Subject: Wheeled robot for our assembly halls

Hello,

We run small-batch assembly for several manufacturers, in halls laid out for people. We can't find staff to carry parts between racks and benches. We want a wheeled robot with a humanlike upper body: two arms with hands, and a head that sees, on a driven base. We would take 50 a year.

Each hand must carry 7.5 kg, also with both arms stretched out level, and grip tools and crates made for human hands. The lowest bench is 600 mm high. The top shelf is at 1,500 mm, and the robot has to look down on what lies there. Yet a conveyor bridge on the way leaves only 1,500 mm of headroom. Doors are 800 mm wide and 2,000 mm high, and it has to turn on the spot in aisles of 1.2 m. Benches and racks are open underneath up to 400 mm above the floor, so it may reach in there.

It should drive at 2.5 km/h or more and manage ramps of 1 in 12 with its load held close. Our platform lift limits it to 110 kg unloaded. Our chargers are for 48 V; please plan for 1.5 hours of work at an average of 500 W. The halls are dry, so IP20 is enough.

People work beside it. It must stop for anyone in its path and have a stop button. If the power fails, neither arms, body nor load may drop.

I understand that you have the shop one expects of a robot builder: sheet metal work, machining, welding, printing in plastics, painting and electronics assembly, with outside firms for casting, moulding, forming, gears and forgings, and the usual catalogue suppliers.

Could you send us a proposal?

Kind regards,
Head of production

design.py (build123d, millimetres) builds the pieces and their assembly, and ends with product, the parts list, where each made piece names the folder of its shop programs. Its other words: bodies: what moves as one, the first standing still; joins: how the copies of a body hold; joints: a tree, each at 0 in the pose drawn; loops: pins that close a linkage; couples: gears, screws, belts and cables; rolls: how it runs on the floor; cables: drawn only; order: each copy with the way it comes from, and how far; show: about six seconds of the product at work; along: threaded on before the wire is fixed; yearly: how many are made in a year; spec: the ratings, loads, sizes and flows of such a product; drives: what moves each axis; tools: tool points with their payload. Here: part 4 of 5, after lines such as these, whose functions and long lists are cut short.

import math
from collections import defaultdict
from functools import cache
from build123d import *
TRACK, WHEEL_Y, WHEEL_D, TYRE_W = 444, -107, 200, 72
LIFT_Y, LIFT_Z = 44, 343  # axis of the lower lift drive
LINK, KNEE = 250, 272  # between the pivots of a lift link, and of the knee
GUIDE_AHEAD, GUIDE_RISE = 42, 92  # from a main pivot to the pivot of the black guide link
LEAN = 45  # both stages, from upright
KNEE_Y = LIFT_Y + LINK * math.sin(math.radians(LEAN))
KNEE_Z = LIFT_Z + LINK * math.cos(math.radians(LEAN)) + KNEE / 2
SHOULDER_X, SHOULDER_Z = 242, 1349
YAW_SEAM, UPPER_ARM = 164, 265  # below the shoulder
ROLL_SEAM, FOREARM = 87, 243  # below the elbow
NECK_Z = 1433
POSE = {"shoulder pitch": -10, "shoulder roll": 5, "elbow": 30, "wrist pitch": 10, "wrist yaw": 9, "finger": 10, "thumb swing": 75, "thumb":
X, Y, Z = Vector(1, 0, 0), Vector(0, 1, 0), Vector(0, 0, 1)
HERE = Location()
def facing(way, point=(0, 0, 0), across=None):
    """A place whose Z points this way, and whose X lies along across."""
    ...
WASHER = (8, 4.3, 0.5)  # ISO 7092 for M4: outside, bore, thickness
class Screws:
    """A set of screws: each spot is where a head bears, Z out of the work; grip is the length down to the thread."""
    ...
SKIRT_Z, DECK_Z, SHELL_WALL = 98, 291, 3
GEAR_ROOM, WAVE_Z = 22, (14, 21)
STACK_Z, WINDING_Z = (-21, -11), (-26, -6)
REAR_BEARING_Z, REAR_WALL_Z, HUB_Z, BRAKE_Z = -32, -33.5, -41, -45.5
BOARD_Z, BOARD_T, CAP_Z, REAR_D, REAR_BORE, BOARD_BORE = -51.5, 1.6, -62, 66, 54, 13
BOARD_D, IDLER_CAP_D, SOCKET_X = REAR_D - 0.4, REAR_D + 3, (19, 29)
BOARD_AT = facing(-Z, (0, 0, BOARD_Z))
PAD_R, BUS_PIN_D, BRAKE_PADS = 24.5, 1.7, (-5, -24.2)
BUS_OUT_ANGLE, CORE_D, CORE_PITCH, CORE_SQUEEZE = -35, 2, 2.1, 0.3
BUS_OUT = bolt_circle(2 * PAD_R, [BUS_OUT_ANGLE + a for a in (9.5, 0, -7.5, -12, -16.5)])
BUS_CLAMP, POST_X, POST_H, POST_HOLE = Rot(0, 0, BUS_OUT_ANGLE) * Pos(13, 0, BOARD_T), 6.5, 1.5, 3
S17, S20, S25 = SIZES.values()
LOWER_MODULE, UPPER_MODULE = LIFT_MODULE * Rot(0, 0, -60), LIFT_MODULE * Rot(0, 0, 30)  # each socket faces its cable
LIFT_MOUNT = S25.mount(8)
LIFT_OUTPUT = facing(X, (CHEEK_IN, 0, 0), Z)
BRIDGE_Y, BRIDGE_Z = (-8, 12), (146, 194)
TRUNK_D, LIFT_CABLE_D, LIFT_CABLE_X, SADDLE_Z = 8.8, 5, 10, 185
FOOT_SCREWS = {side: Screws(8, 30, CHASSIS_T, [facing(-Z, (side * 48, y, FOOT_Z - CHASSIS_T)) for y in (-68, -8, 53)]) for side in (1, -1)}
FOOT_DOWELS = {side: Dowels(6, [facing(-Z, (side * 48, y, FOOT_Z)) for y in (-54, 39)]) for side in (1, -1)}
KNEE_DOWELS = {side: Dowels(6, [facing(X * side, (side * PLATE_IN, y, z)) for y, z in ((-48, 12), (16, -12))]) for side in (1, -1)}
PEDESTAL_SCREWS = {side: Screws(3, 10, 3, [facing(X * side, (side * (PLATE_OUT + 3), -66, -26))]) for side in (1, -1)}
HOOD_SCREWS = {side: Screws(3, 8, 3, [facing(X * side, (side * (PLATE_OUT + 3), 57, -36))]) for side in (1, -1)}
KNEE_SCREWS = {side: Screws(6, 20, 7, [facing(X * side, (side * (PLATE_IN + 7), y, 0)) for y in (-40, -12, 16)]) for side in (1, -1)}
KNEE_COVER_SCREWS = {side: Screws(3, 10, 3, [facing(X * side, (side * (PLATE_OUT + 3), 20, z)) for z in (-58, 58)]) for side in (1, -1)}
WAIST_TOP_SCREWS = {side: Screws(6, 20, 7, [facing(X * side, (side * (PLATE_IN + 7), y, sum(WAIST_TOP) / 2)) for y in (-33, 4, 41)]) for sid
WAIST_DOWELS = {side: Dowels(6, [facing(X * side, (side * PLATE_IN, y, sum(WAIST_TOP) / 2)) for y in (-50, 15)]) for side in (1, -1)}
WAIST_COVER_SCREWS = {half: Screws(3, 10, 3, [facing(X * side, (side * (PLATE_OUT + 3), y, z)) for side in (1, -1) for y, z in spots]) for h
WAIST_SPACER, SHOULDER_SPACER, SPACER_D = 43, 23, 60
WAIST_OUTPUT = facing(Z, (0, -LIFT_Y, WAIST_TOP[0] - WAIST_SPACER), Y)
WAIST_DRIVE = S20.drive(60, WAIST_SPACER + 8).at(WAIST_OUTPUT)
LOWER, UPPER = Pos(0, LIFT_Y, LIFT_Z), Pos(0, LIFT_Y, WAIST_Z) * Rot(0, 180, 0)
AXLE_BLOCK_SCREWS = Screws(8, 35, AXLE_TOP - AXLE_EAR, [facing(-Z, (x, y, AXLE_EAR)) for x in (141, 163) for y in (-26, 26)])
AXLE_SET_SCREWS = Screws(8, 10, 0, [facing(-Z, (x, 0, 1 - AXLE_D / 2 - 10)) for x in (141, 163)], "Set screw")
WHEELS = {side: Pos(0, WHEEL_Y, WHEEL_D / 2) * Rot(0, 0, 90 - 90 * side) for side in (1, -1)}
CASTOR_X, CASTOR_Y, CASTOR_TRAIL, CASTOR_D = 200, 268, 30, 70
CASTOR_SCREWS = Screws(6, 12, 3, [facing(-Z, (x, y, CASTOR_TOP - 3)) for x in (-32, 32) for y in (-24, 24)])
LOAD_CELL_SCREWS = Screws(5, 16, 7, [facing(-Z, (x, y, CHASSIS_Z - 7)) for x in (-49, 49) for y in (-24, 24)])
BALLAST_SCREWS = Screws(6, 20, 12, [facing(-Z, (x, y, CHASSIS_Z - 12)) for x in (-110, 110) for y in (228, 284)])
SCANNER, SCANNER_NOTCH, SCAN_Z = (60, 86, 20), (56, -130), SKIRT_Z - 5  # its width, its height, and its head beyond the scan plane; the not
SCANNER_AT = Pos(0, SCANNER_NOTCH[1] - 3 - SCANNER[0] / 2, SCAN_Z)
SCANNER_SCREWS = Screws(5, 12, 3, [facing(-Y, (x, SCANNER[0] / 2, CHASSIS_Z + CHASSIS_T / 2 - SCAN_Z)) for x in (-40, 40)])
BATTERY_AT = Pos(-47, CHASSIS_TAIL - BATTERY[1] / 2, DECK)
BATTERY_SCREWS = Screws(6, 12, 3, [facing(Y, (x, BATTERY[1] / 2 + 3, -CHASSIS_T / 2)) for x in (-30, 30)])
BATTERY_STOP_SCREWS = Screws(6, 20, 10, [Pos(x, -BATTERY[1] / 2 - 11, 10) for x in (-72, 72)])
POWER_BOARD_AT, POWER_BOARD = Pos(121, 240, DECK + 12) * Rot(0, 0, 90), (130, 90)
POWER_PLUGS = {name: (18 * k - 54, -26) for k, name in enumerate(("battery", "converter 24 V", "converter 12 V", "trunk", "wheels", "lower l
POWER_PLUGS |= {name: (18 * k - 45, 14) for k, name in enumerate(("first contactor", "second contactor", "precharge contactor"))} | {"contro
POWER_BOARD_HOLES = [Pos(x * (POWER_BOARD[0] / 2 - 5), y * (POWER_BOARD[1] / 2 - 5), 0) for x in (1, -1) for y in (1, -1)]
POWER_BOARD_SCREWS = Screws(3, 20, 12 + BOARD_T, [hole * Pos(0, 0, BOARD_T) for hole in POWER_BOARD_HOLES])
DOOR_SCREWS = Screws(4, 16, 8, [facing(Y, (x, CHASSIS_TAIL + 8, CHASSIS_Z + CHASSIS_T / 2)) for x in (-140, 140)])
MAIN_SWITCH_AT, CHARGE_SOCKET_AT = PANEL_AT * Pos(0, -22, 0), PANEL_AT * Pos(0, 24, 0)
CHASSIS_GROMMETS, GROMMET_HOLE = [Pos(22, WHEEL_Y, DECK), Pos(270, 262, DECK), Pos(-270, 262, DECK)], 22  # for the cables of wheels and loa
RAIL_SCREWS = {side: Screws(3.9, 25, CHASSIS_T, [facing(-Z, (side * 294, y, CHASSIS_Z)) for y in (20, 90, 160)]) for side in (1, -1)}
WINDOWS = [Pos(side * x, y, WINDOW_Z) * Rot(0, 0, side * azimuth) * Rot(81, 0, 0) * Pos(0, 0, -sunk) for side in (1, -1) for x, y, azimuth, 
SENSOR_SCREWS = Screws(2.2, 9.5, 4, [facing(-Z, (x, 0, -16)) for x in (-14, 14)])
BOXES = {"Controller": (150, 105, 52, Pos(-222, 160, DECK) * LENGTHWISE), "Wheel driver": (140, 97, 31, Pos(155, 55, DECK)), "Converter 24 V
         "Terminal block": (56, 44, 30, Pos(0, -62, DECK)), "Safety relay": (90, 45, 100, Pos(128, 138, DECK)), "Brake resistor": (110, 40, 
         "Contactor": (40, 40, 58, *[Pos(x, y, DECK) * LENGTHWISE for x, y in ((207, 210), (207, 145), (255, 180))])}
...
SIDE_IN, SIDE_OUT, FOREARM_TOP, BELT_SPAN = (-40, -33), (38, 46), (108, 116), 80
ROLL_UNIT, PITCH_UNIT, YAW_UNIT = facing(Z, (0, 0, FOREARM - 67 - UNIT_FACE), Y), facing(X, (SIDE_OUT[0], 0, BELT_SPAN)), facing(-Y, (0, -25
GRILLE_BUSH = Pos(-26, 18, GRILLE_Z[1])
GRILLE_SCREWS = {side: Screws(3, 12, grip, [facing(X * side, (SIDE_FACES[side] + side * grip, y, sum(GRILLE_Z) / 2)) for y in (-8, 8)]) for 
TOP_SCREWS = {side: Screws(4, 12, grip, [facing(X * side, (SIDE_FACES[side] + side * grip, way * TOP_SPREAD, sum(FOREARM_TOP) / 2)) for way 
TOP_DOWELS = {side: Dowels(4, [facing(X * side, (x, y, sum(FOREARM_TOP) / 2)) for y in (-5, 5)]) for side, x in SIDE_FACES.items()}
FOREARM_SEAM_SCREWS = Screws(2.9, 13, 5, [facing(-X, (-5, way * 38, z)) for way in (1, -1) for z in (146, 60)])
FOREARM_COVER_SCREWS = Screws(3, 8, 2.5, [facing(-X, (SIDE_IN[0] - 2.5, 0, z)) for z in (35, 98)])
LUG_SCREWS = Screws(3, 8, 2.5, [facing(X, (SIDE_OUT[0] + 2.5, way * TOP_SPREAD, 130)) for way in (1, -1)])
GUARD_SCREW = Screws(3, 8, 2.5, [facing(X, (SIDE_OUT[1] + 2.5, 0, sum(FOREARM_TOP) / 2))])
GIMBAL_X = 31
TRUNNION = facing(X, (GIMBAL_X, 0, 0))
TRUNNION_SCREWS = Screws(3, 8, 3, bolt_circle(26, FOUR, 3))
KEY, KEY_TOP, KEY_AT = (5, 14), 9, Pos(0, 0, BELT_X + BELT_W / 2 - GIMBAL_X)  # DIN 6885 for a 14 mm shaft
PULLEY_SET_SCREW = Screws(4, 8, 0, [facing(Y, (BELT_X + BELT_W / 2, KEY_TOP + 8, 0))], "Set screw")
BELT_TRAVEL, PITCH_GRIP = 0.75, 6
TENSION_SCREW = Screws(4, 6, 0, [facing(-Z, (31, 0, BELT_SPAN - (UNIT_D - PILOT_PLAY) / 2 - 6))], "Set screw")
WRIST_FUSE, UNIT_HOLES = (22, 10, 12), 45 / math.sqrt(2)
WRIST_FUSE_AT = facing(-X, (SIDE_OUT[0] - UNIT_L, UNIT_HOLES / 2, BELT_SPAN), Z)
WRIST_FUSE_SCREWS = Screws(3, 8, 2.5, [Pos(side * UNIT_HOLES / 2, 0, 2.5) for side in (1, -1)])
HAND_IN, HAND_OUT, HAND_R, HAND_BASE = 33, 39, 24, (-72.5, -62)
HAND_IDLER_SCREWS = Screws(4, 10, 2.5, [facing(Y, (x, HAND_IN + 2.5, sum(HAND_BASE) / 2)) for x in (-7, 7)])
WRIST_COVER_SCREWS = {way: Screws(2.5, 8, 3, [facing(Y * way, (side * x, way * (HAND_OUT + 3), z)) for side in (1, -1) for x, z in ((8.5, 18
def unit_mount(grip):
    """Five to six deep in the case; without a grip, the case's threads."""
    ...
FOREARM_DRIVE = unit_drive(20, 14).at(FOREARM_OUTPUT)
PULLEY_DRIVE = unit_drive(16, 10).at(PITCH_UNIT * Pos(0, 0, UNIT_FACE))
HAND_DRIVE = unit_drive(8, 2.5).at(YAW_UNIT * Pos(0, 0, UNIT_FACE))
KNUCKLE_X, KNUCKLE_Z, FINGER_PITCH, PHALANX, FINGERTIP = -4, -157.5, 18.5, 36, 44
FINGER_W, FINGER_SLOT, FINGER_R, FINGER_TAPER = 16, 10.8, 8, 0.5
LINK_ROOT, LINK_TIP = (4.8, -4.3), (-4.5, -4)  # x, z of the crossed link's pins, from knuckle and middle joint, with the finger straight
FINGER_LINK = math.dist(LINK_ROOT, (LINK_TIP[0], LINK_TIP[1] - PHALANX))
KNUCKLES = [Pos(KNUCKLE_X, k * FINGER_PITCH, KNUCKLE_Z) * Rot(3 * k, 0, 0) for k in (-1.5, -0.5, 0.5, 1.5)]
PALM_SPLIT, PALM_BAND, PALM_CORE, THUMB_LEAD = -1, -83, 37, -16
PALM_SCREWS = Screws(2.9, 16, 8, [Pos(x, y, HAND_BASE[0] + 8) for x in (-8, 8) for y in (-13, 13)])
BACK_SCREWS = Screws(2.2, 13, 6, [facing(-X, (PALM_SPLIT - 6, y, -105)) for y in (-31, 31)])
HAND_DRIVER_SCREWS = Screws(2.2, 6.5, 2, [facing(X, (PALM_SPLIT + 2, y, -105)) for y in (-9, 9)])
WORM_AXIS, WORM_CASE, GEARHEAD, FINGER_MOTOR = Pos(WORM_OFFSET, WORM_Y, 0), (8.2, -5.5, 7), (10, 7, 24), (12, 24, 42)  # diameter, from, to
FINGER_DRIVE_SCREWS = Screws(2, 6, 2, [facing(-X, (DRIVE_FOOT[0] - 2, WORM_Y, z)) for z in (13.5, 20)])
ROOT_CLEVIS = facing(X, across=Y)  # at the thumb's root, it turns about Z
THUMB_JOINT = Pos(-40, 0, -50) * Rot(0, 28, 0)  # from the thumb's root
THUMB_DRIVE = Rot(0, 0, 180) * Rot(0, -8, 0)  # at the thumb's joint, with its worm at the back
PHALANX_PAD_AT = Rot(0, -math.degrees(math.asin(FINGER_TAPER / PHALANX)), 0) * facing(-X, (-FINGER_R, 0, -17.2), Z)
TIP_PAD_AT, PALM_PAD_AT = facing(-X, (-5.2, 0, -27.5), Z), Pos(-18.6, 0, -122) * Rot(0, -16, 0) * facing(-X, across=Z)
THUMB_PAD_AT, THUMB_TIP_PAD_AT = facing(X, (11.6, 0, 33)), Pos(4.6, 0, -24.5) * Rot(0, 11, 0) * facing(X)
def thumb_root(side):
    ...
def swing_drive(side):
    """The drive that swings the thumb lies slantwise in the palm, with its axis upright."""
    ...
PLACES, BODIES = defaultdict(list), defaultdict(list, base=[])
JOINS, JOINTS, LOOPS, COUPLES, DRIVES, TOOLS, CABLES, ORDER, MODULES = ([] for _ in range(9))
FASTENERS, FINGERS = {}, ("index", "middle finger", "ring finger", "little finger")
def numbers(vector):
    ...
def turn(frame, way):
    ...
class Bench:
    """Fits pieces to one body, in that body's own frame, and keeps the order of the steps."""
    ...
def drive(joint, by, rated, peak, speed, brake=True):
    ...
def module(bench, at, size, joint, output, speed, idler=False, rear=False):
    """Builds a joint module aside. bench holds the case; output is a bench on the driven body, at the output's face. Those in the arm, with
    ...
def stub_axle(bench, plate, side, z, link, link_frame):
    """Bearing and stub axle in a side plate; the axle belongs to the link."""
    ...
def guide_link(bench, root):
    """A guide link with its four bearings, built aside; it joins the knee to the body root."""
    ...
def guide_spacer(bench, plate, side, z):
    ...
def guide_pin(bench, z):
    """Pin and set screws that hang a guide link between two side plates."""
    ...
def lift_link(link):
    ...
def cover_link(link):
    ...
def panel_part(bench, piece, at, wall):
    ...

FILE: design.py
def build_base():
    base = Bench("base", HERE, ORDER)
    chassis = base.put("Chassis")
    for side, name in ((1, "left"), (-1, "right")):
        mount, wheel = base.on(at=WHEELS[side]), f"{name} wheel"
        unit = mount.aside()
        unit.put("Axle block")
        motor = [unit.copy("Hub motor axle"), unit.on(wheel).copy("Hub motor wheel")]
        unit.step(motor, X, 80)
        unit.screw(AXLE_SET_SCREWS)
        mount.bring(unit, -Z, 120)
        mount.screw(AXLE_BLOCK_SCREWS)
        base.hinge(wheel, wheel, X, (side * TRACK / 2, WHEEL_Y, WHEEL_D / 2))
        drive(wheel, motor, 12, 30, 480)
        castor, swivel, roller = base.on(at=Pos(side * CASTOR_X, CASTOR_Y, 0)), f"{name} castor swivel", f"{name} castor wheel"
        axle = (0, CASTOR_TRAIL, CASTOR_D / 2)
        castor.put("Load cell", -Z, 30)
        castor.screw(LOAD_CELL_SCREWS)
        castor.step([castor.copy("Castor plate"), castor.on(swivel).copy("Castor fork"), castor.on(roller).copy("Castor wheel", facing(X, axle))], -Z, 40)
        castor.screw(CASTOR_SCREWS)
        castor.hinge(swivel, swivel, Z, (0, 0, 100))
        castor.on(swivel).hinge(roller, roller, X, axle)
    base.put("Ballast", -Z, 30)
    base.screw(BALLAST_SCREWS)
    base.put("Floor scanner", -Y, 40, SCANNER_AT)
    base.screw(SCANNER_SCREWS.at(SCANNER_AT))
    base.put("Battery stop", Z, 30, BATTERY_AT)
    base.screw(BATTERY_STOP_SCREWS.at(BATTERY_AT))
    for at in CHASSIS_GROMMETS:
        base.put("Chassis grommet", Z, 20, at, press=chassis)
    for piece, box in BOXES.items():
        for at in box[3:]:
            base.put(piece, Z, 60, at)
            base.screw(box_screws(box[0]).at(at))
    power = base.on(at=POWER_BOARD_AT)
    power.step([power.copy("Board spacer", hole) for hole in POWER_BOARD_HOLES], Z, 30)
    power.put("Power board")
    power.screw(POWER_BOARD_SCREWS)
    return base


def fit_battery(base):
    """Last of all, it slides in through the door."""
    base.put("Battery", Y, 220, BATTERY_AT)
    base.screw(BATTERY_SCREWS.at(BATTERY_AT))
    base.put("Battery door", [-Z * 7, Y * 70])
    base.screw(DOOR_SCREWS)


def build_pedestal(base):
    tilt = Rot(-LEAN, 0, 0)
    for side, name in ((1, "drive"), (-1, "idler")):
        pedestal = base.on(at=LOWER).aside()
        plate = pedestal.put(f"Pedestal {name} plate")
        pedestal.dowel(FOOT_DOWELS[side], plate)
        guide_spacer(pedestal, plate, side, GUIDE_RISE)
        if side > 0:
            lift = module(pedestal, LOWER_MODULE, S25, "lower lift", pedestal.on("lower link", tilt * LIFT_OUTPUT), 20)
            pedestal.bring(lift, -X, 60)
            pedestal.screw(LIFT_MOUNT.at(LOWER_MODULE))
        else:
            stub_axle(pedestal, plate, side, 0, "lower link", LOWER * tilt)
        base.bring(pedestal, Z, 300)
        base.on(at=LOWER).screw(FOOT_SCREWS[side])
    return lift


def close_base(base, lower_link):
    """After the column: the shell slides back round it, and drops over the electrics."""
    shell = base.aside()
    skin = shell.put("Base shell")
    for side, name in ((1, "left"), (-1, "right")):
        shell.put(f"Shell rail {name}", -X * side, 60, glue=skin)
        shell.put(f"Deck ledge {name}", -Z, 40, glue=skin)
    for place in WINDOWS:
        eye = shell.on(at=place).aside()
        bezel = eye.put("Sensor bezel")
        JOINS.append([bezel, skin, "glue"])
        eye.put("Sensor window", Z, 20, glue=bezel)
        eye.put("Range sensor", -Z, 30)
        eye.screw(SENSOR_SCREWS)
        shell.on(at=place).bring(eye, Z, 50)
    panel = shell.aside()
    JOINS.append([panel.put("Switch panel"), skin, "glue"])
    panel.put("Main switch", -Y, 40, MAIN_SWITCH_AT)
    panel.put("Panel nut", Y, 50, MAIN_SWITCH_AT * Pos(0, 0, 4))
    panel_part(panel, "Charge socket", CHARGE_SOCKET_AT, SHELL_WALL)
    shell.bring(panel, Y, 90)
    base.bring(shell, [Z * SHELL_LIFT, -Y * 700])
    base.screw(*RAIL_SCREWS.values())
    base.put("Deck cover", Y, 380)
    base.screw(DECK_SCREWS, sunk=25)
    base.put("Pedestal cover", -Y + Z * 0.5, 130)
    base.on(at=LOWER).screw(*PEDESTAL_SCREWS.values(), sunk=40)
    cover_link(lower_link)


def build_column(base, chest):
    """Stage by stage: each is closed by its main link, and held by its brake, before the next goes on."""
    tilt, offset = Rot(-LEAN, 0, 0), Pos(0, -GUIDE_AHEAD, GUIDE_RISE)
    pedestal, knee, waist = base.on(at=LOWER), base.on("knee", Pos(0, KNEE_Y, KNEE_Z)), base.on("waist", UPPER)
    lower, upper = pedestal.on("lower link", tilt), waist.on("upper link", tilt)
    lower_guide, upper_guide = pedestal.on("lower guide", offset * tilt), waist.on("upper guide", offset * tilt)
    guide = KNEE / 2 - GUIDE_RISE
    base.put("Pedestal hood", Y + Z * 0.4, 160)
    pedestal.screw(*HOOD_SCREWS.values())
    frame = knee.aside()
    bridge = frame.put("Knee bridge")
    for side, name in ((1, "left"), (-1, "right")):
        frame.dowel(KNEE_DOWELS[side], bridge)
        wall = frame.aside()
        plate = wall.put(f"Knee plate {name}")
        for way, main in ((-1, lower), (1, upper)):
            stub_axle(wall, plate, side, way * KNEE / 2, main.body, main.frame)
            guide_spacer(wall, plate, side, way * guide)
        frame.bring(wall, X * side, 60)
        frame.screw(KNEE_SCREWS[side])
    for way, link, root in ((-1, lower_guide, "base"), (1, upper_guide, "waist")):
        frame.bring(guide_link(link, root), Z * way - Y, 80)
        guide_pin(frame, way * guide)
    for side, name in ((1, "left"), (-1, "right")):
        frame.put(f"Knee cover {name}", X * side, 90)
        frame.screw(KNEE_COVER_SCREWS[side])
    knee.bring(frame, Z, 80)
    guide_pin(pedestal, GUIDE_RISE)
    lift_link(lower)
    frame = waist.aside()
    guide_spacer(frame, frame.put("Waist drive plate"), 1, GUIDE_RISE)
    lift = module(frame, UPPER_MODULE, S25, "upper lift", frame.on("upper link", tilt * LIFT_OUTPUT), 20)
    frame.bring(lift, -X, 60)
    frame.screw(LIFT_MOUNT.at(UPPER_MODULE))
    frame.bring(chest, -X, 60)
    frame.screw(WAIST_TOP_SCREWS[1])
    wall = frame.aside()
    plate = wall.put("Waist idler plate")
    stub_axle(wall, plate, -1, 0, "upper link", upper.frame)
    guide_spacer(wall, plate, -1, GUIDE_RISE)
    frame.bring(wall, -X, 60)
    frame.screw(WAIST_TOP_SCREWS[-1])
    waist.bring(frame, -Z - Y * 0.3, 100)
    guide_pin(waist, GUIDE_RISE)
    lift_link(upper)
    for part, way in (("front", -Y), ("back", Y)):
        base.on("waist").put(f"Waist cover {part}", way, 110)
        waist.screw(WAIST_COVER_SCREWS[part])
    cover_link(upper)
    pedestal.hinge("lower lift", "lower link", -X, limits=(10, 82), pose=LEAN)
    lower.hinge("knee below", "knee", X, (0, 0, LINK))
    knee.hinge("knee above", "upper link", X, (0, 0, KNEE / 2))
    upper.hinge("upper lift", "waist", X, limits=(10, 95), pose=LEAN)
    pedestal.hinge("lower guide", "lower guide", X, offset.position)
    knee.hinge("upper guide", "upper guide", X, (0, -GUIDE_AHEAD, guide))
    LOOPS.append({"between": ["lower guide", "knee"], "at": lower_guide.point((0, 0, LINK)), "axis": [1, 0, 0]})
    LOOPS.append({"between": ["upper guide", "waist"], "at": upper_guide.point((0, 0, 0)), "axis": [1, 0, 0]})
    return lift, lower, knee, upper, waist


def spacer(bench, piece, at, length):
    bench.dowel(S20.output_dowel().at(at * Pos(0, 0, length)), bench.put(piece, at.z_axis.direction, 40, at))


def yoke_frame(side):
    return Pos(side * SHOULDER_X, 0, SHOULDER_Z) * Rot(-POSE["shoulder pitch"], 0, 0) * Rot(0, 0, 90 - 90 * side)


def build_chest():
    """The chest frame with its three modules, on the waist's top plate; built aside."""
    chest = Bench("chest", HERE, [])
    chest.dowel(FLOOR_DOWELS, chest.put("Chest floor"))
    yaw = module(chest, YAW_MODULE, S20, "waist yaw", chest.on("waist", YAW_OUTPUT), 90)
    chest.bring(yaw, Z, 60)
    chest.screw(S20.mount().at(YAW_MODULE))
    waist = chest.on("waist", UPPER)
    spacer(waist, "Waist spacer", WAIST_OUTPUT, WAIST_SPACER)
    top = waist.put("Waist top", Z)
    waist.screw(WAIST_DRIVE)
    for dowels in WAIST_DOWELS.values():
        waist.dowel(dowels, top)
    chest.on("waist").hinge("waist yaw", "chest", Z, YAW_OUTPUT.position, (-90, 90))
    chest.put("Chest frame front", -Y)
    front, back = (FRAME_SCREWS[way] for way in (-1, 1))
    some = lambda screws, *picks: Screws(screws.d, screws.length, screws.grip, [screws.spots[k] for k in picks])
    chest.screw(some(front, 0, 1, 5, 6))
    for piece, at, box in (("Bus junction", JUNCTION_AT, JUNCTION), ("Inertial unit", IMU_AT, IMU), ("Audio interface", AUDIO_AT, AUDIO)):
        chest.put(piece, at.z_axis.direction, 40, at)
        screws = box_screws(box[0], 8, WASHER[2] if box is AUDIO else 0).at(at)
        if box is AUDIO:  # without washers, its screws would end flush with the bus junction
            chest.step([chest.copy("Washer M4", spot) for spot in screws.spots], at.z_axis.direction, 20)
        chest.screw(screws)
    pitch = {}
    for side, name in ((1, "left"), (-1, "right")):
        shoulder = chest.on(at=Rot(0, 0, 90 - 90 * side)).aside()
        shoulder.dowel(SHOULDER_DOWELS[-side], shoulder.put("Shoulder plate"))
        pitch[side] = module(shoulder, PITCH_MODULE, S20, f"{name} shoulder pitch", chest.on(f"{name} yoke", yoke_frame(side) * PITCH_OUTPUT), 120)
        shoulder.bring(pitch[side], -X, 60)
        shoulder.screw(S20.mount().at(PITCH_MODULE))
        chest.bring(shoulder, Y, 110)
    neck = chest.aside()
    plate = neck.put("Neck plate")
    for at in NECK_BUSHES:
        neck.put("Split bush", Z, 20, at, press=plate)
    servo = [neck.copy("Servo case", PAN_SERVO), neck.on("neck").copy("Pan servo horn", PAN_SERVO)]
    neck.step(servo, -Z, 40)
    neck.screw(servo_screws(4).at(PAN_SERVO))
    chest.bring(neck, Y, 110)
    chest.hinge("neck pan", "neck", Z, PAN_SERVO.position, (-90, 90))
    drive("neck pan", servo, 1.7, 4, 180)
    chest.screw(some(front, 2, 3, 4, 7, 8, 9))
    rear = chest.aside()
    rear.put("Chest frame back")
    rear.put("GPU computer", -Y)
    rear.screw(COMPUTER_SCREWS)
    rear.put("Fan", Y)
    rear.screw(FAN_SCREWS)
    rear.put("Lidar", Y, 40, LIDAR_AT)
    rear.screw(LIDAR_SCREWS.at(LIDAR_AT))
    chest.bring(rear, Y, 80)
    chest.screw(back)
    return chest, yaw, pitch

def close_chest(chest):
    front = chest.aside()
    front.put("Chest shell front")
    front.put("Microphone board", Y, 90, MIC_AT)
    front.screw(MIC_SCREWS)
    chest.bring(front, -Y, 120)
    chest.screw(CHEST_FRONT_SCREWS)
    back = chest.aside()
    back.put("Chest shell back")
    panel_part(back, "Stop button", STOP_AT * Pos(0, 0, -3), 4)
    chest.bring(back, Y, 120)
    chest.screw(CHEST_BACK_SCREWS)


def build_head(chest):
    neck = chest.on("neck")
    neck.put("Neck base")
    neck.screw(NECK_BASE_SCREWS)
    servo = [neck.copy("Servo case", TILT_SERVO), neck.on("head").copy("Tilt servo horn", TILT_SERVO)]
    neck.step(servo, -X, 60)
    neck.screw(servo_screws(3.5).at(TILT_SERVO))
    neck.hinge("neck tilt", "head", X, (0, 0, NECK_Z), (-30, 45))
    drive("neck tilt", servo, 1.7, 4, 180)
    head = chest.on("head").aside()
    head.put("Head plate")
    for side in (1, -1):
        head.put("Head bracket", X * side, 20, Rot(0, 0, 90 - 90 * side))
        head.screw(BRACKET_SCREWS[side])
    head.put("Camera mount")
    head.put("Stereo camera")
    head.screw(CAMERA_SCREWS)
    jaw = head.aside()
    jaw.put("Head jaw")
    for at in ANTENNAS:
        jaw.put("Antenna", at.z_axis.direction, 30, at)
        jaw.put("Antenna nut", -at.z_axis.direction, 20, at * Pos(0, 0, -7.2))
    head.bring(jaw, -Z, 180)
    head.screw(JAW_SCREWS)
    head.put("Visor", -Y, 80)
    head.screw(VISOR_SCREWS)
    head.put("Head crown", Z, 60)
    head.screw(CROWN_SCREWS, BROW_SCREWS)
    chest.bring(head, Z, 60)
    chest.on("head").screw(*HORN_SCREWS.values())


def actuator(bench, at, way, joint, output, ratings=(9, 18, 180)):
    """A bought actuator; output is a bench on the driven body, at the actuator's place."""
    parts = [bench.copy("Actuator case", at), output.copy("Actuator output")]
    bench.step(parts, way, 70)
    drive(joint, parts, *ratings)


def finger_drive(bench, joint, moves):
    parts = [bench.copy("Finger drive"), bench.on(moves).copy("Finger drive hub")]
    bench.step(parts, Z, 0)
    drive(joint, parts, 0.7, 1.2, 90, False)  # the worm holds it
    return parts[1]


def knuckle_pin(bench, hub, link, at=facing(Y)):
    # Its knurl bites into hub and link, and carries the drive's torque; the pin is drawn plain
    pin = bench.put("Knuckle pin", at.z_axis.direction, 25, at * Pos(0, 0, -FINGER_W / 2), press=link)
    JOINS.append([pin, hub, "press"])


def pad(bench, piece, at, on):
    bench.put(piece, at.z_axis.direction, 8, at, glue=on)


def build_finger(palm, knuckle, name):
    """The crossed link makes the tip follow the knuckle."""
    bend, root = POSE["finger"], Vector(LINK_ROOT[0], 0, LINK_ROOT[1])
    middle = (Rot(0, bend, 0) * Pos(0, 0, -PHALANX)).position
    span, arm = (root - middle).length, math.hypot(*LINK_TIP)
    opening = math.degrees(math.acos((span**2 + arm**2 - FINGER_LINK**2) / (2 * span * arm)))
    eye = middle + (root - middle).normalized().rotate(Axis.Y, -opening) * arm
    curl = math.degrees(math.atan2(LINK_TIP[0], LINK_TIP[1]) - math.atan2((eye - middle).X, (eye - middle).Z))
    finger = palm.on(at=knuckle).aside()
    hub = finger_drive(finger, name, name)
    phalanx, coupler = finger.on(name, Rot(0, bend, 0)), finger.on(f"{name} link")
    coupler.put("Finger link", Y, 10, facing(Y, root + Y * 3.5, (eye - root).normalized()))
    tip = finger.on(f"{name} tip", Pos(middle) * Rot(0, -curl, 0)).aside()
    end = tip.put("Fingertip")
    tip.put("Link pin", Y, 15, facing(Y, (LINK_TIP[0], -4.9, LINK_TIP[1])), press=end)  # knurled, and captive between the cheeks of the phalanx
    pad(tip, "Tip pad", TIP_PAD_AT, end)
    finger.bring(tip, -Y, 25)
    link = phalanx.put("Phalanx", -X, 30)
    knuckle_pin(phalanx, hub, link)
    phalanx.put("Finger pin", Y, 25, facing(Y, (0, -FINGER_W / 2, -PHALANX)), press=link)
    pad(phalanx, "Finger pad", PHALANX_PAD_AT, link)
    palm.bring(finger, X, 30)
    palm.screw(FINGER_DRIVE_SCREWS.at(knuckle))
    finger.hinge(name, name, Y, limits=(0, 90), pose=bend)
    phalanx.hinge(f"{name} tip", f"{name} tip", Y, (0, 0, -PHALANX))
    finger.hinge(f"{name} link", f"{name} link", Y, root + Y * 4)
    LOOPS.append({"between": [f"{name} link", f"{name} tip"], "at": finger.point(eye + Y * 4), "axis": numbers(turn(finger.frame, Y))})


def build_hand(hand, side, name):
    palm = hand.aside()
    body = palm.put(f"Palm {name}")
    pad(palm, "Palm pad", PALM_PAD_AT, body)
    for knuckle, finger in zip(KNUCKLES[::side], FINGERS):
        build_finger(palm, knuckle, f"{name} {finger}")
    palm.put("Hand driver", X, 30)
    palm.screw(HAND_DRIVER_SCREWS)
    palm.put("Hand back", X, 40)
    palm.screw(BACK_SCREWS)
    swing, flex = f"{name} thumb swing", f"{name} thumb"
    root = palm.on(at=swing_drive(side)).aside()
    hub = finger_drive(root, swing, swing)
    thumb = Bench(swing, palm.frame * thumb_root(side) * Rot(0, 0, side * (90 - POSE["thumb swing"])), root.steps)
    clevis = thumb.put("Thumb clevis", -X, 30, ROOT_CLEVIS)
    knuckle_pin(thumb, hub, clevis, HERE)
    pad(thumb, "Finger pad", THUMB_JOINT * THUMB_PAD_AT, thumb.put("Thumb", -X, 30, glue=clevis))
    joint = thumb.on(at=THUMB_JOINT).aside()
    hub = finger_drive(joint.on(at=THUMB_DRIVE), flex, flex)
    tip = joint.on(flex, Rot(0, -POSE["thumb"], 0))
    clevis = tip.put("Thumb clevis", -Z, 30)
    knuckle_pin(tip, hub, clevis)
    pad(tip, "Finger pad", THUMB_TIP_PAD_AT, tip.put("Thumb tip", -Z, 30, glue=clevis))
    thumb.on(at=THUMB_JOINT * THUMB_DRIVE).bring(joint, -Z, 50)
    thumb.screw(FINGER_DRIVE_SCREWS.at(THUMB_JOINT * THUMB_DRIVE))
    palm.on(at=swing_drive(side)).bring(root, -Z, 60)
    palm.screw(FINGER_DRIVE_SCREWS.at(swing_drive(side)))
    palm.hinge(swing, swing, -Z * side, thumb_root(side).position, (0, 90), POSE["thumb swing"])
    joint.hinge(flex, flex, -Y, limits=(0, 60), pose=POSE["thumb"])
    cheek = palm.put("Hand fork", Z, 30)
    palm.screw(PALM_SCREWS)
    palm.put("Wrist grommet", -Y, 20, facing(-Y, (0, -HAND_OUT, 0)), press=cheek)
    TOOLS.append({"on": body, "at": hand.point((-25, 0, -125)), "payload_kg": 7.5})
    return palm


def build_forearm(forearm, fork, side, name):
    """Forearm frame with its two actuators, gimbal and belt; built aside."""
    arm = forearm.aside()
    gimbal = arm.on(f"{name} gimbal", Rot(-side * POSE["wrist pitch"], 0, 0))
    hand = gimbal.on(f"{name} hand", Rot(0, POSE["wrist yaw"], 0))
    motor = f"{name} wrist pulley"
    top = arm.put("Forearm top")
    for dowels in TOP_DOWELS.values():
        arm.dowel(dowels, top)
    actuator(arm, ROLL_UNIT, Z, f"{name} forearm roll", arm.on(fork.body, ROLL_UNIT))
    arm.screw(unit_mount(4.5).at(ROLL_UNIT * UNIT_REAR))
    outer = arm.aside()
    plate = outer.put("Forearm outer plate")
    ring = outer.bearing(6803, facing(X, (SIDE_OUT[0], 0, 0)), -X, plate, gimbal.body)
    actuator(outer, PITCH_UNIT, -X, f"{name} wrist pitch", outer.on(motor, PITCH_UNIT), (11.5, 18, 135))
    outer.screw(unit_mount(PITCH_GRIP).at(PITCH_UNIT))
    outer.put("Wrist fuse", -X, 20, WRIST_FUSE_AT)
    outer.screw(WRIST_FUSE_SCREWS.at(WRIST_FUSE_AT))
    arm.bring(outer, X, 80)
    arm.screw(TOP_SCREWS[1])
    grille = arm.aside()
    grille.put("Cable bush", Z, 20, GRILLE_BUSH, press=grille.put("Forearm grille"))
    arm.bring(grille, -Z, 70)
    arm.screw(GRILLE_SCREWS[1], TENSION_SCREW)
    wrist = gimbal.aside()
    body = wrist.put("Gimbal")
    actuator(wrist, YAW_UNIT, Y, f"{name} wrist yaw", hand.on(at=YAW_UNIT))
    wrist.screw(unit_mount(3).at(YAW_UNIT))
    spigot = f"Actuator case-{len(PLACES['Actuator case'])}"
    shaft = wrist.put("Drive trunnion", X, 20, TRUNNION)
    JOINS.append([ring, shaft, "press"])
    wrist.screw(TRUNNION_SCREWS.at(TRUNNION))
    trunnion = wrist.put("Idler trunnion", -X, 20, facing(-X, (-GIMBAL_X, 0, 0)), glue=body)
    arm.bring(wrist, -X, 110)
    inner = arm.aside()
    plate = inner.put("Forearm inner plate")
    JOINS.append([inner.bearing(6803, facing(-X, (SIDE_IN[1], 0, 0)), X, plate, gimbal.body), trunnion, "press"])
    arm.bring(inner, -X, 30)
    arm.screw(TOP_SCREWS[-1], GRILLE_SCREWS[-1])
    gimbal.put("Key", Y, 20, TRUNNION * KEY_AT, press=shaft)
    pulley = gimbal.put("Wrist pulley", X, 30, facing(X, (SIDE_OUT[1], 0, 0)))
    gimbal.screw(PULLEY_SET_SCREW)
    belt = arm.put("Wrist belt", X, 30)
    pulleys = [arm.on(motor).put("Motor pulley", X, 30, PITCH_UNIT * Pos(0, 0, UNIT_FACE)), pulley]
    arm.on(motor).screw(PULLEY_DRIVE)
    arm.hinge(motor, motor, -X * side, PITCH_UNIT.position)
    arm.hinge(f"{name} wrist pitch", gimbal.body, -X * side, limits=(-60, 60), pose=POSE["wrist pitch"])
    gimbal.hinge(f"{name} wrist yaw", hand.body, Y, limits=(-26, 50), pose=POSE["wrist yaw"])  # from the guard to the forearm's cover
    COUPLES.append({"follows": motor, "drive": f"{name} wrist pitch", "between": pulleys, "belt": belt})
    hand.bring(build_hand(hand, side, name), [-Y * 4, -Z * 90])
    hand.screw(HAND_DRIVE)
    idler = hand.aside()
    JOINS.append([idler.bearing(6803, YAW_UNIT * Pos(0, 0, -UNIT_L - 6), -Y, idler.put("Hand idler"), gimbal.body), spigot, "press"])
    hand.bring(idler, Y, 20)
    hand.screw(HAND_IDLER_SCREWS)
    for way in (1, -1):
        hand.put("Wrist cover", Y * way, 60, Rot(0, 0, 90 - 90 * way))
        hand.screw(WRIST_COVER_SCREWS[way])
    return arm, gimbal, hand


def idler_cheek(bench, piece, case, way, screws):
    """The second cheek of a fork, over its bearing on the module's cap."""
    bench.put(piece, way, 30, glue=case.idler_ring)
    bench.screw(screws)


def build_arm(chest, pitch, side, name):
    yoke = chest.on(f"{name} yoke", yoke_frame(side))
    upper = yoke.on(f"{name} upper arm", Rot(0, -POSE["shoulder roll"], 0))
    elbow = upper.on(f"{name} elbow", Pos(0, 0, -UPPER_ARM))
    fork = elbow.on(f"{name} fork", Rot(-side * POSE["elbow"], 0, 0))
    forearm = fork.on(f"{name} forearm", Pos(0, 0, -FOREARM))
    spacer(yoke, "Shoulder spacer", PITCH_OUTPUT, SHOULDER_SPACER)
    yoke.put("Shoulder yoke", X, 40)
    yoke.screw(PITCH_DRIVE)
    arm = upper.aside()
    arm.put("Upper arm link")
    twist = module(arm, TWIST_MODULE, S17, f"{name} arm yaw", elbow.on(at=TWIST_OUTPUT), 150, rear=True)
    arm.bring(twist, -Z, 70)
    arm.screw(TWIST_MOUNT)
    roll = module(arm, ROLL_MODULE, S20, f"{name} shoulder roll", yoke.on(at=ROLL_OUTPUT), 120, True)
    arm.bring(roll, -Y, 40)
    arm.screw(ROLL_MOUNT)
    arm.put("Upper arm cover inner", -X, 70)
    arm.screw(ARM_COVER_SCREWS, sunk=30)
    arm.put("Upper arm cover outer", X, 70)
    arm.screw(ARM_SEAM_SCREWS, sunk=40)
    yoke.bring(arm, -Y, 130)
    yoke.screw(ROLL_DRIVE)
    idler_cheek(yoke, "Yoke idler", roll, -Y, YOKE_IDLER_SCREWS)
    for way in (1, -1):
        yoke.put("Yoke cover", Y * way, 80, Rot(90 - 90 * way, 0, 0))
        yoke.screw(YOKE_COVER_SCREWS[way], YOKE_RIM_SCREWS[way])
    elbow.put("Elbow link", -Z, 30)
    elbow.screw(TWIST_DRIVE)
    bend = module(elbow, ELBOW_MODULE, S17, f"{name} elbow", fork.on(at=ELBOW_OUTPUT), 150, True)
    elbow.bring(bend, -X, 30)
    elbow.screw(S17.mount().at(ELBOW_MODULE))
    for way, part in ((1, "outer"), (-1, "inner")):
        elbow.put(f"Elbow cover {part}", X * way, 55)
        elbow.screw(ELBOW_COVER_SCREWS[way], sunk=16)
    lower, gimbal, hand = build_forearm(forearm, fork, side, name)
    joined = Bench(fork.body, fork.frame, lower.steps)
    cheek = joined.put("Elbow fork", Z, 30)
    joined.screw(FOREARM_DRIVE)
    joined.put("Fork liner", Z, 20, glue=cheek)
    lower.put("Forearm cover inner", -X, 70)
    lower.screw(FOREARM_COVER_SCREWS)
    lower.put("Forearm cover outer", X, 80)
    lower.screw(LUG_SCREWS, GUARD_SCREW, sunk=20)
    lower.screw(FOREARM_SEAM_SCREWS, sunk=40)
    fork.bring(lower, X, 120)
    fork.screw(ELBOW_DRIVE)
    fork.put("Elbow grommet", X, 20, facing(X, (FORK_OUT, 0, 0)), press=cheek)
    idler_cheek(fork, "Elbow idler", bend, -X, FORK_IDLER_SCREWS)
    for way, part in ((1, "outer"), (-1, "inner")):
        fork.put(f"Fork cover {part}", X * way, 65)
        fork.screw(FORK_COVER_SCREWS[way])
    fork.screw(FORK_SEAM_SCREWS, sunk=65)
    chest.hinge(f"{name} shoulder pitch", yoke.body, -X, (side * PITCH_FACE, 0, SHOULDER_Z), (-60, 170), POSE["shoulder pitch"])
    yoke.hinge(f"{name} shoulder roll", upper.body, -Y, limits=(-10, 150), pose=POSE["shoulder roll"])
    upper.hinge(f"{name} arm yaw", elbow.body, Z * side, (0, 0, -YAW_SEAM), (-120, 120))
    elbow.hinge(f"{name} elbow", fork.body, -X * side, limits=(0, 110), pose=POSE["elbow"])  # until the covers close
    fork.hinge(f"{name} forearm roll", forearm.body, Z * side, FOREARM_OUTPUT.position, (-150, 150))
    return yoke, roll, upper, twist, elbow, bend, fork, forearm, gimbal, hand


base = build_base()
lower_lift = build_pedestal(base)
chest_frame, waist_yaw, shoulders = build_chest()
upper_lift, lower_link, knee, upper_link, waist = build_column(base, chest_frame)
chest = base.on("chest")
build_head(chest)
arms = {side: build_arm(chest, shoulders[side], side, name) for side, name in ((1, "left"), (-1, "right"))}
close_chest(chest)
close_base(base, lower_link)
fit_battery(base)


# ---------------------------------------------------------------- wiring
BEND, BUS_D = 3.05, 4.5


def cable(d, *legs):
    """A cable along straight runs between (body, corner), bent at BEND diameters."""
    route = [corner for leg in legs for corner in leg]
    through = [(*route[0], (route[1][1] - route[0][1]).normalized())]
    for (_, before), (body, corner), (_, after) in zip(route, route[1:], route[2:]):
        come, go = (corner - before).normalized(), (after - corner).normalized()
        leg = BEND * d * math.tan(math.radians(come.get_angle(go)) / 2)
        through += [(body, corner - come * leg, come), (body, corner + go * leg, go)] if leg > 0.1 else [(body, corner, go)]
    through.append((*route[-1], (route[-1][1] - route[-2][1]).normalized()))
    through = [p for p, before in zip(through, [None] + through) if not before or (p[1] - before[1]).length > 0.5]
    CABLES.append({"d": d, "finish": "black rubber", "through": [[body, numbers(at), numbers(way)] for body, at, way in through]})


def hop(d, start, height, *ends):
    """A cable in the base that rises from one plug, runs level past corners (x, y), and drops into another."""
    cable(d, base.route(start, *[(p[0], p[1], height) for p in (start, *ends)], ends[-1]))


def notch(case, reach=44):
    """From outside to the socket in a module's cap."""
    return case.route(*[(x, 0, BOARD_Z - BOARD_T - 2.7) for x in (reach, SOCKET_X[1])])


def down_tube(case):
    """From their holes in a module's board, the cores pass side by side under the clamp and gather in the tube; gives the start of the bundle."""
    board, clamp, gathered = case.on(at=BOARD_AT), case.on(at=BOARD_AT * BUS_CLAMP), -40
    for k, hole in zip((1, 0, -1), (BUS_OUT[0], BUS_OUT[1], BUS_OUT[3])):
        y, z, axis = k * CORE_PITCH, CORE_D / 2, -BUS_CLAMP.position.dot(BUS_CLAMP.x_axis.direction)
        cable(CORE_D, board.route(hole.position + Z * (BOARD_T + z)), clamp.route((5, y, z), (axis, y, z)), case.route((0, 0, gathered)))
    return case.route((0, 0, gathered), (0, 0, -20))


def plug(name):
    return tuple((POWER_BOARD_AT * Pos(*POWER_PLUGS[name], 16)).position)


def lid(box, x, y, copy=0):
    """A plug on top of a box, so far to the side of and behind its middle."""
    return tuple(BOXES[box][3 + copy].position + Vector(x, y, BOXES[box][2]))


def wire_module(case):
    """The leads of motor and brake, straight down to their pads on the board and outside the encoder ring."""
    inward = [(PAD_R + 2 - case.size.brake / 2, 0, BOARD_Z + 2)] if case.size.carrier else []
    cable(2.5, case.on(at=case.size.lead).route((0, 0, WINDING_Z[0]), (0, 0, BOARD_Z + (2 if inward else 0)), *inward))
    cable(2, case.route((*BRAKE_PADS, BRAKE_Z), (*BRAKE_PADS, BOARD_Z)))


def lane(name, height, turn_off):
    """From a plug on the power board, past the safety relay and so far forward; the fuses stay free."""
    start = plug(name)
    return base.route(start, (*start[:2], height), (179, start[1] - 30, height), (179, turn_off, height))


def drop(height, *ends):
    return base.route(*[(p[0], p[1], height) for p in ends], ends[-1])


def wire_base():
    sockets, relay, controller = 78, 83, -169.5  # x of the faces that take plugs from the side
    cable(6, base.route((sockets, 283, 244), (110, 283, 244), (165, 240, 236), (206, 240, 234), (206, 263, 234)))
    cable(6, base.route((226, 263, 240), (226, 232, 240), (200, 202, 257)), drop(257, plug("battery")))
    cable(4, base.route((sockets, 297, 256), (160, 297, 256), (188, 283, 188), (190, 248, 188), (216, 248, 188), (216, 268, 188)))
    cable(3, base.route((sockets, 272, 258)), drop(258, (95, 272), lid("Safety relay", -33, 12)))
    for k, (name, copy) in enumerate((("first", 1), ("second", 2), ("precharge", 0))):
        hop(6, plug(f"{name} contactor"), 236 + 7 * k, lid("Contactor", 6, -8, copy))
        hop(3, lid("Safety relay", 36 - 10 * k, 8 * k - 6), 250 + 8 * k, lid("Contactor", -10, 12, copy))
    cable(4, lane("converter 24 V", 220, 84), drop(220, (-130, 84), lid("Converter 24 V", 30, 7)))
    cable(4, lane("converter 12 V", 214, 84), drop(214, lid("Converter 12 V", 12, 39)))
    cable(6, lane("trunk", 192, 54), drop(192, (22, 54), lid("Terminal block", 22, 10)))
    cable(6, lane("wheels", 184, 90), base.route(lid("Wheel driver", 24, 35)))
    cable(3, lane("controller CAN", 172, 108), base.route((80, 108, 172), (60, 121, 172), (controller, 121, 172)))
    cable(3, base.route((controller, 121, 162), (relay, 121, 162)))
    cable(3, base.route((controller, 121, 152), (62, 121, 152), (68, 95, 152), (85, 95, 152)))
    cable(3, base.route((128, 115.5, 182)), drop(182, lid("Wheel driver", -27, 43)))
    hop(4, lid("Wheel driver", 60, 11), 178, lid("Brake resistor", 0, -2))
    cable(3, base.route(plug("stop line")), base.route((*plug("stop line")[:2], 196), (plug("stop line")[0], 160.5, 196)))
    scanner = lambda x, height: base.route(*[(x, SCANNER_AT.position.Y, z) for z in (SCAN_Z + SCANNER[1] - SCANNER[2], height)])
    cable(4, scanner(14, 226), base.route((100, -60, 226), (100, 115.5, 226)))
    cable(4, scanner(-14, 228), drop(228, (-150, -60), lid("Controller", 30, -36)))
    for side, x, height, socket in ((1, 26, 205, -15), (-1, 18, 215, -35)):
        end = lid("Wheel driver", socket, -35)
        cable(6, base.route((side * 128, WHEEL_Y, WHEEL_D / 2), (x, WHEEL_Y, WHEEL_D / 2), (x, WHEEL_Y, height)), drop(height, (end[0], -40), end))
    cell = lambda side, height: base.route((side * 255, 262, 110), (side * 270, 262, 110), (side * 270, 262, height))
    cable(3, cell(1, 274), drop(274, (270, 122), lid("Safety relay", 30, -16)))
    cable(3, cell(-1, 198), base.route((-180, 121, 198), (relay, 121, 198)))
    hop(4, lid("Converter 12 V", -15, -15), 205, lid("Controller", 17, -60))
    hop(4, lid("Converter 12 V", 15, -37), 186, (-20, 8), lid("Terminal block", -20, 8))
    cable(3, drop(211, lid("Converter 24 V", -30, 15))[::-1], base.route((-160, 121, 211), (relay, 121, 211)))
    cable(4, base.route((relay, 121, 227)), drop(227, (-20, 121), lid("Terminal block", -20, -12)))
    hop(4, lid("Controller", 40, -64), 197, (-150, 56), (-8, 56), lid("Terminal block", -8, 14))
    for place, x, y in zip(WINDOWS, (-8, 0, -16, -24), (-130, -100, -140, -100)):
        start = lid("Controller", x, -10)
        cable(2.5, base.route(start, (*start[:2], 272), (start[0], y, 272)), base.on(at=place).route((0, 0, -50), (0, 0, -24)))


def wire_column():
    """The trunk passes round each lift drive, and the upper lift's cable round the lower one, behind the guide links. A bow in the base and one in the upper link give what they wrap on as the column folds."""
    pedestal, x = base.on(at=LOWER), LIFT_CABLE_X
    saddled = lambda link, x, d, low: link.route(*[(x, BRIDGE_Y[1] + d / 2, z) for z in (low, 205)])
    lower_stage = lambda x, d, bow: base.route((x, bow, 240), (x, -9, 296)) + pedestal.route((x, -53, 22), (x, -20, 56)) + saddled(lower_link, x, d, 128) + knee.route((x, 6, -110), (x, 6, 110))
    socket = notch(lower_lift, 60)
    cable(LIFT_CABLE_D, lane("lower lift", 207, socket[0][1].Y), base.route((socket[0][1].X, socket[0][1].Y, 207)), socket)
    cable(LIFT_CABLE_D, lane("upper lift", 200, 64), base.route((x, 64, 200), (x, -20, 200)), lower_stage(x, LIFT_CABLE_D, -86), saddled(upper_link, -x, LIFT_CABLE_D, 164)[::-1],
          upper_link.route((-55, 17, 138), (-55, 28, 85)), notch(upper_lift, 58))
    cable(TRUNK_D, base.route(lid("Terminal block", 0, -8), lid("Terminal block", 0, -8)[:2] + (180,)), lower_stage(0, TRUNK_D, -130), saddled(upper_link, 0, TRUNK_D, 162)[::-1], upper_link.route((42, 18, 112)),
          waist.route((-28, -12, 60), (-28, -60, 38), (-28, -68, -8), (0, -LIFT_Y, -48), (0, -LIFT_Y, -90)), chest.route((0, 0, 1170), (0, 0, 1234), (0, -26, 1250)))


def wire_chest():
    neck, head = chest.on("neck"), chest.on("head")
    corner = notch(waist_yaw, 50)[0][1]
    cable(4, chest.route((corner.X, -30, 1220)), notch(waist_yaw, 50))
    cable(6, chest.route((-14, -26, 1250), (-14, 6, 1250)))
    cable(2.5, chest.route((8, -39, 1203), (8, 6, 1203)))
    cable(4, chest.route((24, 52, 1160), (24, 27, 1160), (24, 27, 1188)))
    cable(3, chest.route((0, -58, 1270), (0, -58, MIC_Z), (0, -68, MIC_Z)))
    cable(3, chest.route((26, -58, 1270), (26, -58, 1312), (33, -35, 1312), (33, 13, 1312), (33, 13, 1298)))
    cable(3, chest.route((17, -26, 1272), (17, -13, 1272), (17, -13, NECK_PLATE_Z - SERVO_L)))
    cable(3, chest.route((-8, -26, 1275), (-8, -8, 1275), (-8, -8, 1305), (-8, 42, 1305), (0, 42, 1335), (0, 58.5, 1335)))
    cable(2, chest.route((20, 26, 1298), (20, 26, 1309), (20, 60, 1309), (20, 60, FAN_Z + 30)))

    def fold(bush, y, start, low, high, aside=0):
        """A fold under the neck plate gives 90 mm, which pan and tilt draw through the bush."""
        x, through, top = bush.position
        back = -math.copysign(25, x)
        return chest.route((x, y, start), (x, y, low), (back, y, low), (back, y, high), (x, through + aside, high), (x, through + aside, top + 4))

    up = lambda x, y: neck.route((x, y + 1, 1415)) + head.route((x, y, 1470), (x, y, 1520))
    cable(3, fold(NECK_BUSHES[0], 26, 1298, 1322, 1362), up(40.2, 20), head.route((40.2, 0, EYE_Z), (40.2, CAMERA_Y + CAMERA[1], EYE_Z)))
    for antenna, y, way in zip(ANTENNAS, (22, 19), (1, -1)):
        cable(1.8, fold(NECK_BUSHES[1], 34 + 1.5 * way, 1298, 1330, 1352, way), up(-40, y), head.on(at=antenna).route((0, 0, -30), (0, 0, -11)))
    cable(3, fold(NECK_BUSHES[2], -36, 1280, 1325, 1360), neck.route((-32, -15, 1404), (-32, -13, NECK_Z - SERVO / 2)))

def wire_hand(hand, side, name):
    """Two leads, side by side, to each finger and thumb drive."""
    root = hand.on(at=thumb_root(side))
    thumb = root.on(f"{name} thumb swing", Rot(0, 0, side * (90 - POSE["thumb swing"])))
    for apart in (-0.6, 0.6):
        for knuckle in KNUCKLES:
            top = knuckle * WORM_AXIS * Pos(-1.5, apart, FINGER_MOTOR[2])
            cable(1.1, hand.route((top.position.X, top.position.Y, -110), top.position))
        end = swing_drive(side) * WORM_AXIS * Pos(1.2 * apart, 0, FINGER_MOTOR[2])
        bend = (end * Pos(0, 0, 4)).position
        cable(1.1, hand.route((bend.X, bend.Y, -100), bend, end.position))
        cable(1.1, root.route((23, 0, THUMB_LEAD + apart), (0, 0, THUMB_LEAD + apart)), thumb.route((-16, 0, THUMB_LEAD + apart)))


def wire_arm(side, name, yoke, roll, upper, twist, elbow, bend, fork, forearm, gimbal, hand):
    """One bus runs from drive to drive, through the hollow shafts."""
    cable(4, chest.route((side * 46.2, -26, 1270), (side * 46.2, 0, 1270)), notch(shoulders[side]))
    cable(BUS_D, chest.route((side * 25.5, -26, 1270), (side * 25.5, 0, 1270), (side * 25.5, 0, SHOULDER_Z), (side * 50, 0, SHOULDER_Z)), yoke.route((-66, 0, 0), (-66, 62, 0), (0, 62, 0)), down_tube(roll)[::-1])
    cable(BUS_D, notch(roll, 38)[::-1], upper.route((0, -45, -56)), notch(twist, 45))
    coil = elbow.route((0, 0, 75), (0, -28, 74), (-28, -28, 73), (-28, 27, 69), (17, 27, 65), (17, -2, 62))  # this turn winds and unwinds with the arm's yaw
    cable(BUS_D, down_tube(twist), coil, notch(bend, 58))
    cable(BUS_D, down_tube(bend), fork.route((58, 0, 3.3), (58, 0, -51.8), (0, 0, -51.8), (0, 0, -73)))
    cable(BUS_D, forearm.route((0, 28.5, 116.6), (0, 28.5, 109), (-10.2, 28.5, 94), (-10.2, 28.5, 86)))
    fuse = lambda z: (-22.5, 13, z)
    cable(3, forearm.route((-10.2, 28.5, 74), (-10.2, 28.5, 57), fuse(57), fuse(BELT_SPAN - WRIST_FUSE[0] / 2)))
    x, y, top = GRILLE_BUSH.position  # a loop over the bush gives the 40 mm that wrist pitch draws through it
    cable(3, forearm.route(fuse(BELT_SPAN + WRIST_FUSE[0] / 2), fuse(102), (x, -8, 102), (x, -8, top + 11), (x, y, top + 11), (x, y, top - 13)), gimbal.route((-28.5, 23.2, 25), (-28.5, 23.2, 6)))
    cable(3, hand.route((0, -27, 2.5), (0, -41.8, 2.5), (3, -41.8, -38), (3, -25, -58), (3, -25, -100)))
    wire_hand(hand, side, name)


for case in MODULES:
    wire_module(case)
wire_base()
wire_column()
wire_chest()
for side, name in ((1, "left"), (-1, "right")):
    wire_arm(side, name, *arms[side])


# ---------------------------------------------------------------- pieces and product
ALU, ALU_7075, STEEL, SHAFT_STEEL, NYLON = "aluminium 6061-T6", "aluminium 7075-T6", "mild steel S235", "alloy steel 42CrMo4", "PA12"
WHITE, DARK, BLACK, DYED, RAW = "#ececec paint", "#2d2d2d paint", "#1d1d1d anodised aluminium", "#222222 plastic", "light grey plastic"
PANEL_THREAD = [{"male": True, "d": 22, "pitch": 1, "from": [0, 0, 0], "to": [0, 0, -9]}]
STANDARDS = {"Screw": "ISO4762", "Set screw": "ISO4026", "Tapping screw": "TAPPING", "Dowel": "ISO2338"}


def made(name, material, finish, **more):
    return {"folder": name.lower().replace(" ", "_"), "material": material, "finish": finish, **more}


def bought(name, finish, grams, threads=None, **more):
    return {"bought": name, "finish": finish, "grams": grams, **({"threads": threads} if threads else {}), **more}


def gear_name(size):
    return f"strain wave reducer size {size.number}, {size.ratio}:1, hollow, with crossed-roller bearing"


def motor_name(size):
    return f"frameless motor {size.stator} mm, 48 V, {size.rated / size.ratio / 0.72:.2f} N m, {size.amps} A peak"


def both(moves):
    return {f"{name} {joint}": angle for name in ("left", "right") for joint, angle in moves.items()}


def copies(name, piece):
    return [place * piece for place in PLACES[name]]


PIECES = {
    "Chassis": made("Chassis", STEEL, "black paint"),
    "Axle block": made("Axle block", ALU, BLACK),
    "Hub motor axle": bought("hub servo motor 8 inch, 48 V 250 W, with encoder, 8 N m parking brake and tyre", "steel", 2600),
    "Hub motor wheel": bought("hub servo motor 8 inch, 48 V 250 W, with encoder, 8 N m parking brake and tyre", "#1e1e1e rubber", 2200),
    "Load cell": bought("flat load cell 110 x 66 x 12, 100 kg, two bridges with amplifiers, 24 V", "steel", 560, CASTOR_SCREWS.listed(11)),
    "Castor plate": bought("swivel castor 70 mm, 80 kg", "steel", 170),
    "Castor fork": bought("swivel castor 70 mm, 80 kg", "black paint", 200),
    "Castor wheel": bought("swivel castor 70 mm, 80 kg", "#1e1e1e rubber", 110),
    "Ballast": made("Ballast", STEEL, "black paint"),
    "Floor scanner": bought("safety laser scanner 60 x 60 x 86 with its bracket, 270 deg, 4 m field, 24 V 4 W, two safety outputs, Ethernet", "black plastic", 300),
    "Battery stop": made("Battery stop", ALU, BLACK),
    "Chassis grommet": bought("cable grommet for a 22 mm hole, bore 16", "black rubber", 3, material="rubber NBR"),
    "Controller": bought("embedded controller, fanless, 12 V 25 W, four CAN ports with 120 ohm terminators", "aluminium", 900),
    "Wheel driver": bought("two-axis servo driver 48 V 2 x 15 A, with safe stop and safely limited speed inputs, brake outputs, CAN with 120 ohm terminator", "black paint", 420),
    "Converter 24 V": bought("DC-DC converter 48 V to 24 V 8 A", "aluminium", 330),
    "Converter 12 V": bought("DC-DC converter 48 V to 12 V 15 A", "aluminium", 330),
    "Terminal block": bought("fused terminal block with keyed plugs, 16 poles, 30 A; blade fuses of 7.5 A for 12 V and 4 A for 24 V", "light grey plastic", 90),
    "Safety relay": bought("programmable safety relay, 24 V: two-channel stop, scanner input, two load cell inputs, contactor feedback, speed limit outputs, instant and timed contacts 6 A, with wireless stop receiver", "yellow plastic", 320),
    "Brake resistor": bought("braking resistor 10 ohm 100 W", "aluminium", 160),
    "Contactor": bought("DC contactor 48 V 50 A, coil 24 V, with mirror contact", "black plastic", 170),
    "Board spacer": bought("spacer sleeve 7 x 3.2 x 12, nylon", "white plastic", 0.4),
    "Power board": made("Power board", "FR4", "green plastic"),
    "Base shell": made("Base shell", "ABS", DARK),
    "Shell rail left": made("Shell rail left", NYLON, RAW),
    "Shell rail right": made("Shell rail right", NYLON, RAW),
    "Deck ledge left": made("Deck ledge left", NYLON, RAW),
    "Deck ledge right": made("Deck ledge right", NYLON, RAW),
    "Deck cover": made("Deck cover", NYLON, DARK),
    "Sensor bezel": made("Sensor bezel", NYLON, DARK),
    "Sensor window": made("Sensor window", "acrylic", DYED),
    "Range sensor": bought("3D laser range sensor (time of flight), 70 x 60 deg, 5 V, USB", "#151515 plastic", 6),
    "Switch panel": made("Switch panel", NYLON, DARK),
    "Pedestal drive plate": made("Pedestal drive plate", ALU_7075, BLACK),
    "Motor housing 25": made("Motor housing 25", ALU, "aluminium"),
    "Lead grommet": bought("cable grommet for a 5.5 mm hole, bore 3", "black rubber", 0.2, material="rubber NBR"),
    "Stator 25": bought(motor_name(S25), "copper", S25.grams[3]),
    "Bearing 6803 outer": {"bought": "BEARING 6803"},
    "Bearing 6803 inner": {"bought": "BEARING 6803"},
    "Rotor shaft": made("Rotor shaft", SHAFT_STEEL, "steel"),
    "Rotor 25": bought(motor_name(S25), "steel", S25.grams[4]),
    "Bearing shield 25": made("Bearing shield 25", ALU, "aluminium"),
    "Shaft seal": bought("radial shaft seal 17 x 25 x 4, NBR", "black rubber", 2, material="rubber NBR"),
    "Wave washer": bought("wave spring washer 25.8 x 22.4 x 0.25, 1.5 high, 35 N, for a 26 mm bearing", "blackened steel", 0.3, material="spring steel", flexible=True),
    "Gear ring 25": bought(gear_name(S25), "steel", S25.grams[0]),
    "Gear output 25": bought(gear_name(S25), "steel", S25.grams[1], S25.output_threads().listed(S25.face - GEAR_ROOM)),
    "Wave generator 25": bought(gear_name(S25), "steel", S25.grams[2]),
    "Cable tube": made("Cable tube", ALU, "aluminium"),
    "Brake magnet 72": bought("spring-applied brake 72 x 12, 48 V 5 W, 1.8 N m", "steel", 240),
    "Brake disc 72": bought("spring-applied brake 72 x 12, 48 V 5 W, 1.8 N m", "steel", 30),
    "Board carrier": made("Board carrier", ALU, "aluminium"),
    "Encoder hub": made("Encoder hub", ALU, "aluminium"),
    "Bearing 6701 outer": bought("sealed ball bearing 6701-2RS, 12 x 18 x 4", "steel", 2),
    "Bearing 6701 inner": bought("sealed ball bearing 6701-2RS, 12 x 18 x 4", "steel", 1),
    "Motor encoder ring": bought("absolute magnetic encoder ring 44.5 x 30.6 x 1.5, axial, nonius of 32 and 31 pole pairs, poles of 2 mm, on steel", "blackened steel", 7),
    "Output encoder ring": bought("absolute magnetic encoder ring 28.4 x 11.5 x 1.5, axial, nonius of 32 and 31 pole pairs, poles of 1.28 mm, on steel", "blackened steel", 5),
    "Driver board": made("Driver board", "FR4", "green plastic"),
    "Bus socket": bought("keyed and latching board socket, two poles of 15 A (30 A peak) and three signal poles, side entry", "black plastic", 2),
    "Clamp post": bought("solder-in spacer M2 x 1.5, tinned steel", "steel", 0.2, [{"male": False, "d": 2, "pitch": 0.4, "from": [0, 0, POST_H], "to": [0, 0, -1.4]}]),
    "Bus clamp": made("Bus clamp", NYLON, RAW),
    "Module cap": made("Module cap", ALU, BLACK),
    "Cap grommet": bought("cable grommet for a 13 mm hole, bore 9", "black rubber", 1, material="rubber NBR"),
    "Pedestal idler plate": made("Pedestal idler plate", ALU_7075, BLACK),
    "Bearing 6005 outer": {"bought": "BEARING 6005"},
    "Bearing 6005 inner": {"bought": "BEARING 6005"},
    "Stub axle": made("Stub axle", SHAFT_STEEL, "steel"),
    "Chest floor": made("Chest floor", ALU, BLACK),
    "Motor housing 20": made("Motor housing 20", ALU, "aluminium"),
    "Stator 20": bought(motor_name(S20), "copper", S20.grams[3]),
    "Rotor 20": bought(motor_name(S20), "steel", S20.grams[4]),
    "Bearing shield 20": made("Bearing shield 20", ALU, "aluminium"),
    "Gear ring 20": bought(gear_name(S20), "steel", S20.grams[0]),
    "Gear output 20": bought(gear_name(S20), "steel", S20.grams[1], S20.output_threads().listed(S20.face - GEAR_ROOM)),
    "Wave generator 20": bought(gear_name(S20), "steel", S20.grams[2]),
    "Brake magnet 52": bought("spring-applied brake 52 x 12, 48 V 5 W, 0.7 N m", "steel", 110),
    "Brake disc 52": bought("spring-applied brake 52 x 12, 48 V 5 W, 0.7 N m", "steel", 15),
    "Waist spacer": made("Waist spacer", ALU, BLACK),
    "Waist top": made("Waist top", ALU, BLACK),
    "Chest frame front": made("Chest frame front", ALU, "aluminium"),
    "Bus junction": bought("power junction and repeating CAN hub, 48 V 30 A, 120 ohm on each port; nine keyed ports: five of 48 V with CAN and stop line, fused at 2 x 15 A and 3 x 7.5 A, two of 24 V with CAN, 12 V with Ethernet, stop button", "black paint", 160),
    "Inertial unit": bought("inertial measurement unit, USB, 5 V", "orange paint", 15),
    "Audio interface": bought("USB audio interface for 8 PDM microphones, 5 V, gives them 3.3 V and the clock", "black plastic", 25),
    "Washer M4": bought("washer M4, ISO 7092", "steel", 0.1),
    "Shoulder plate": made("Shoulder plate", ALU, BLACK),
    "Neck plate": made("Neck plate", ALU, BLACK),
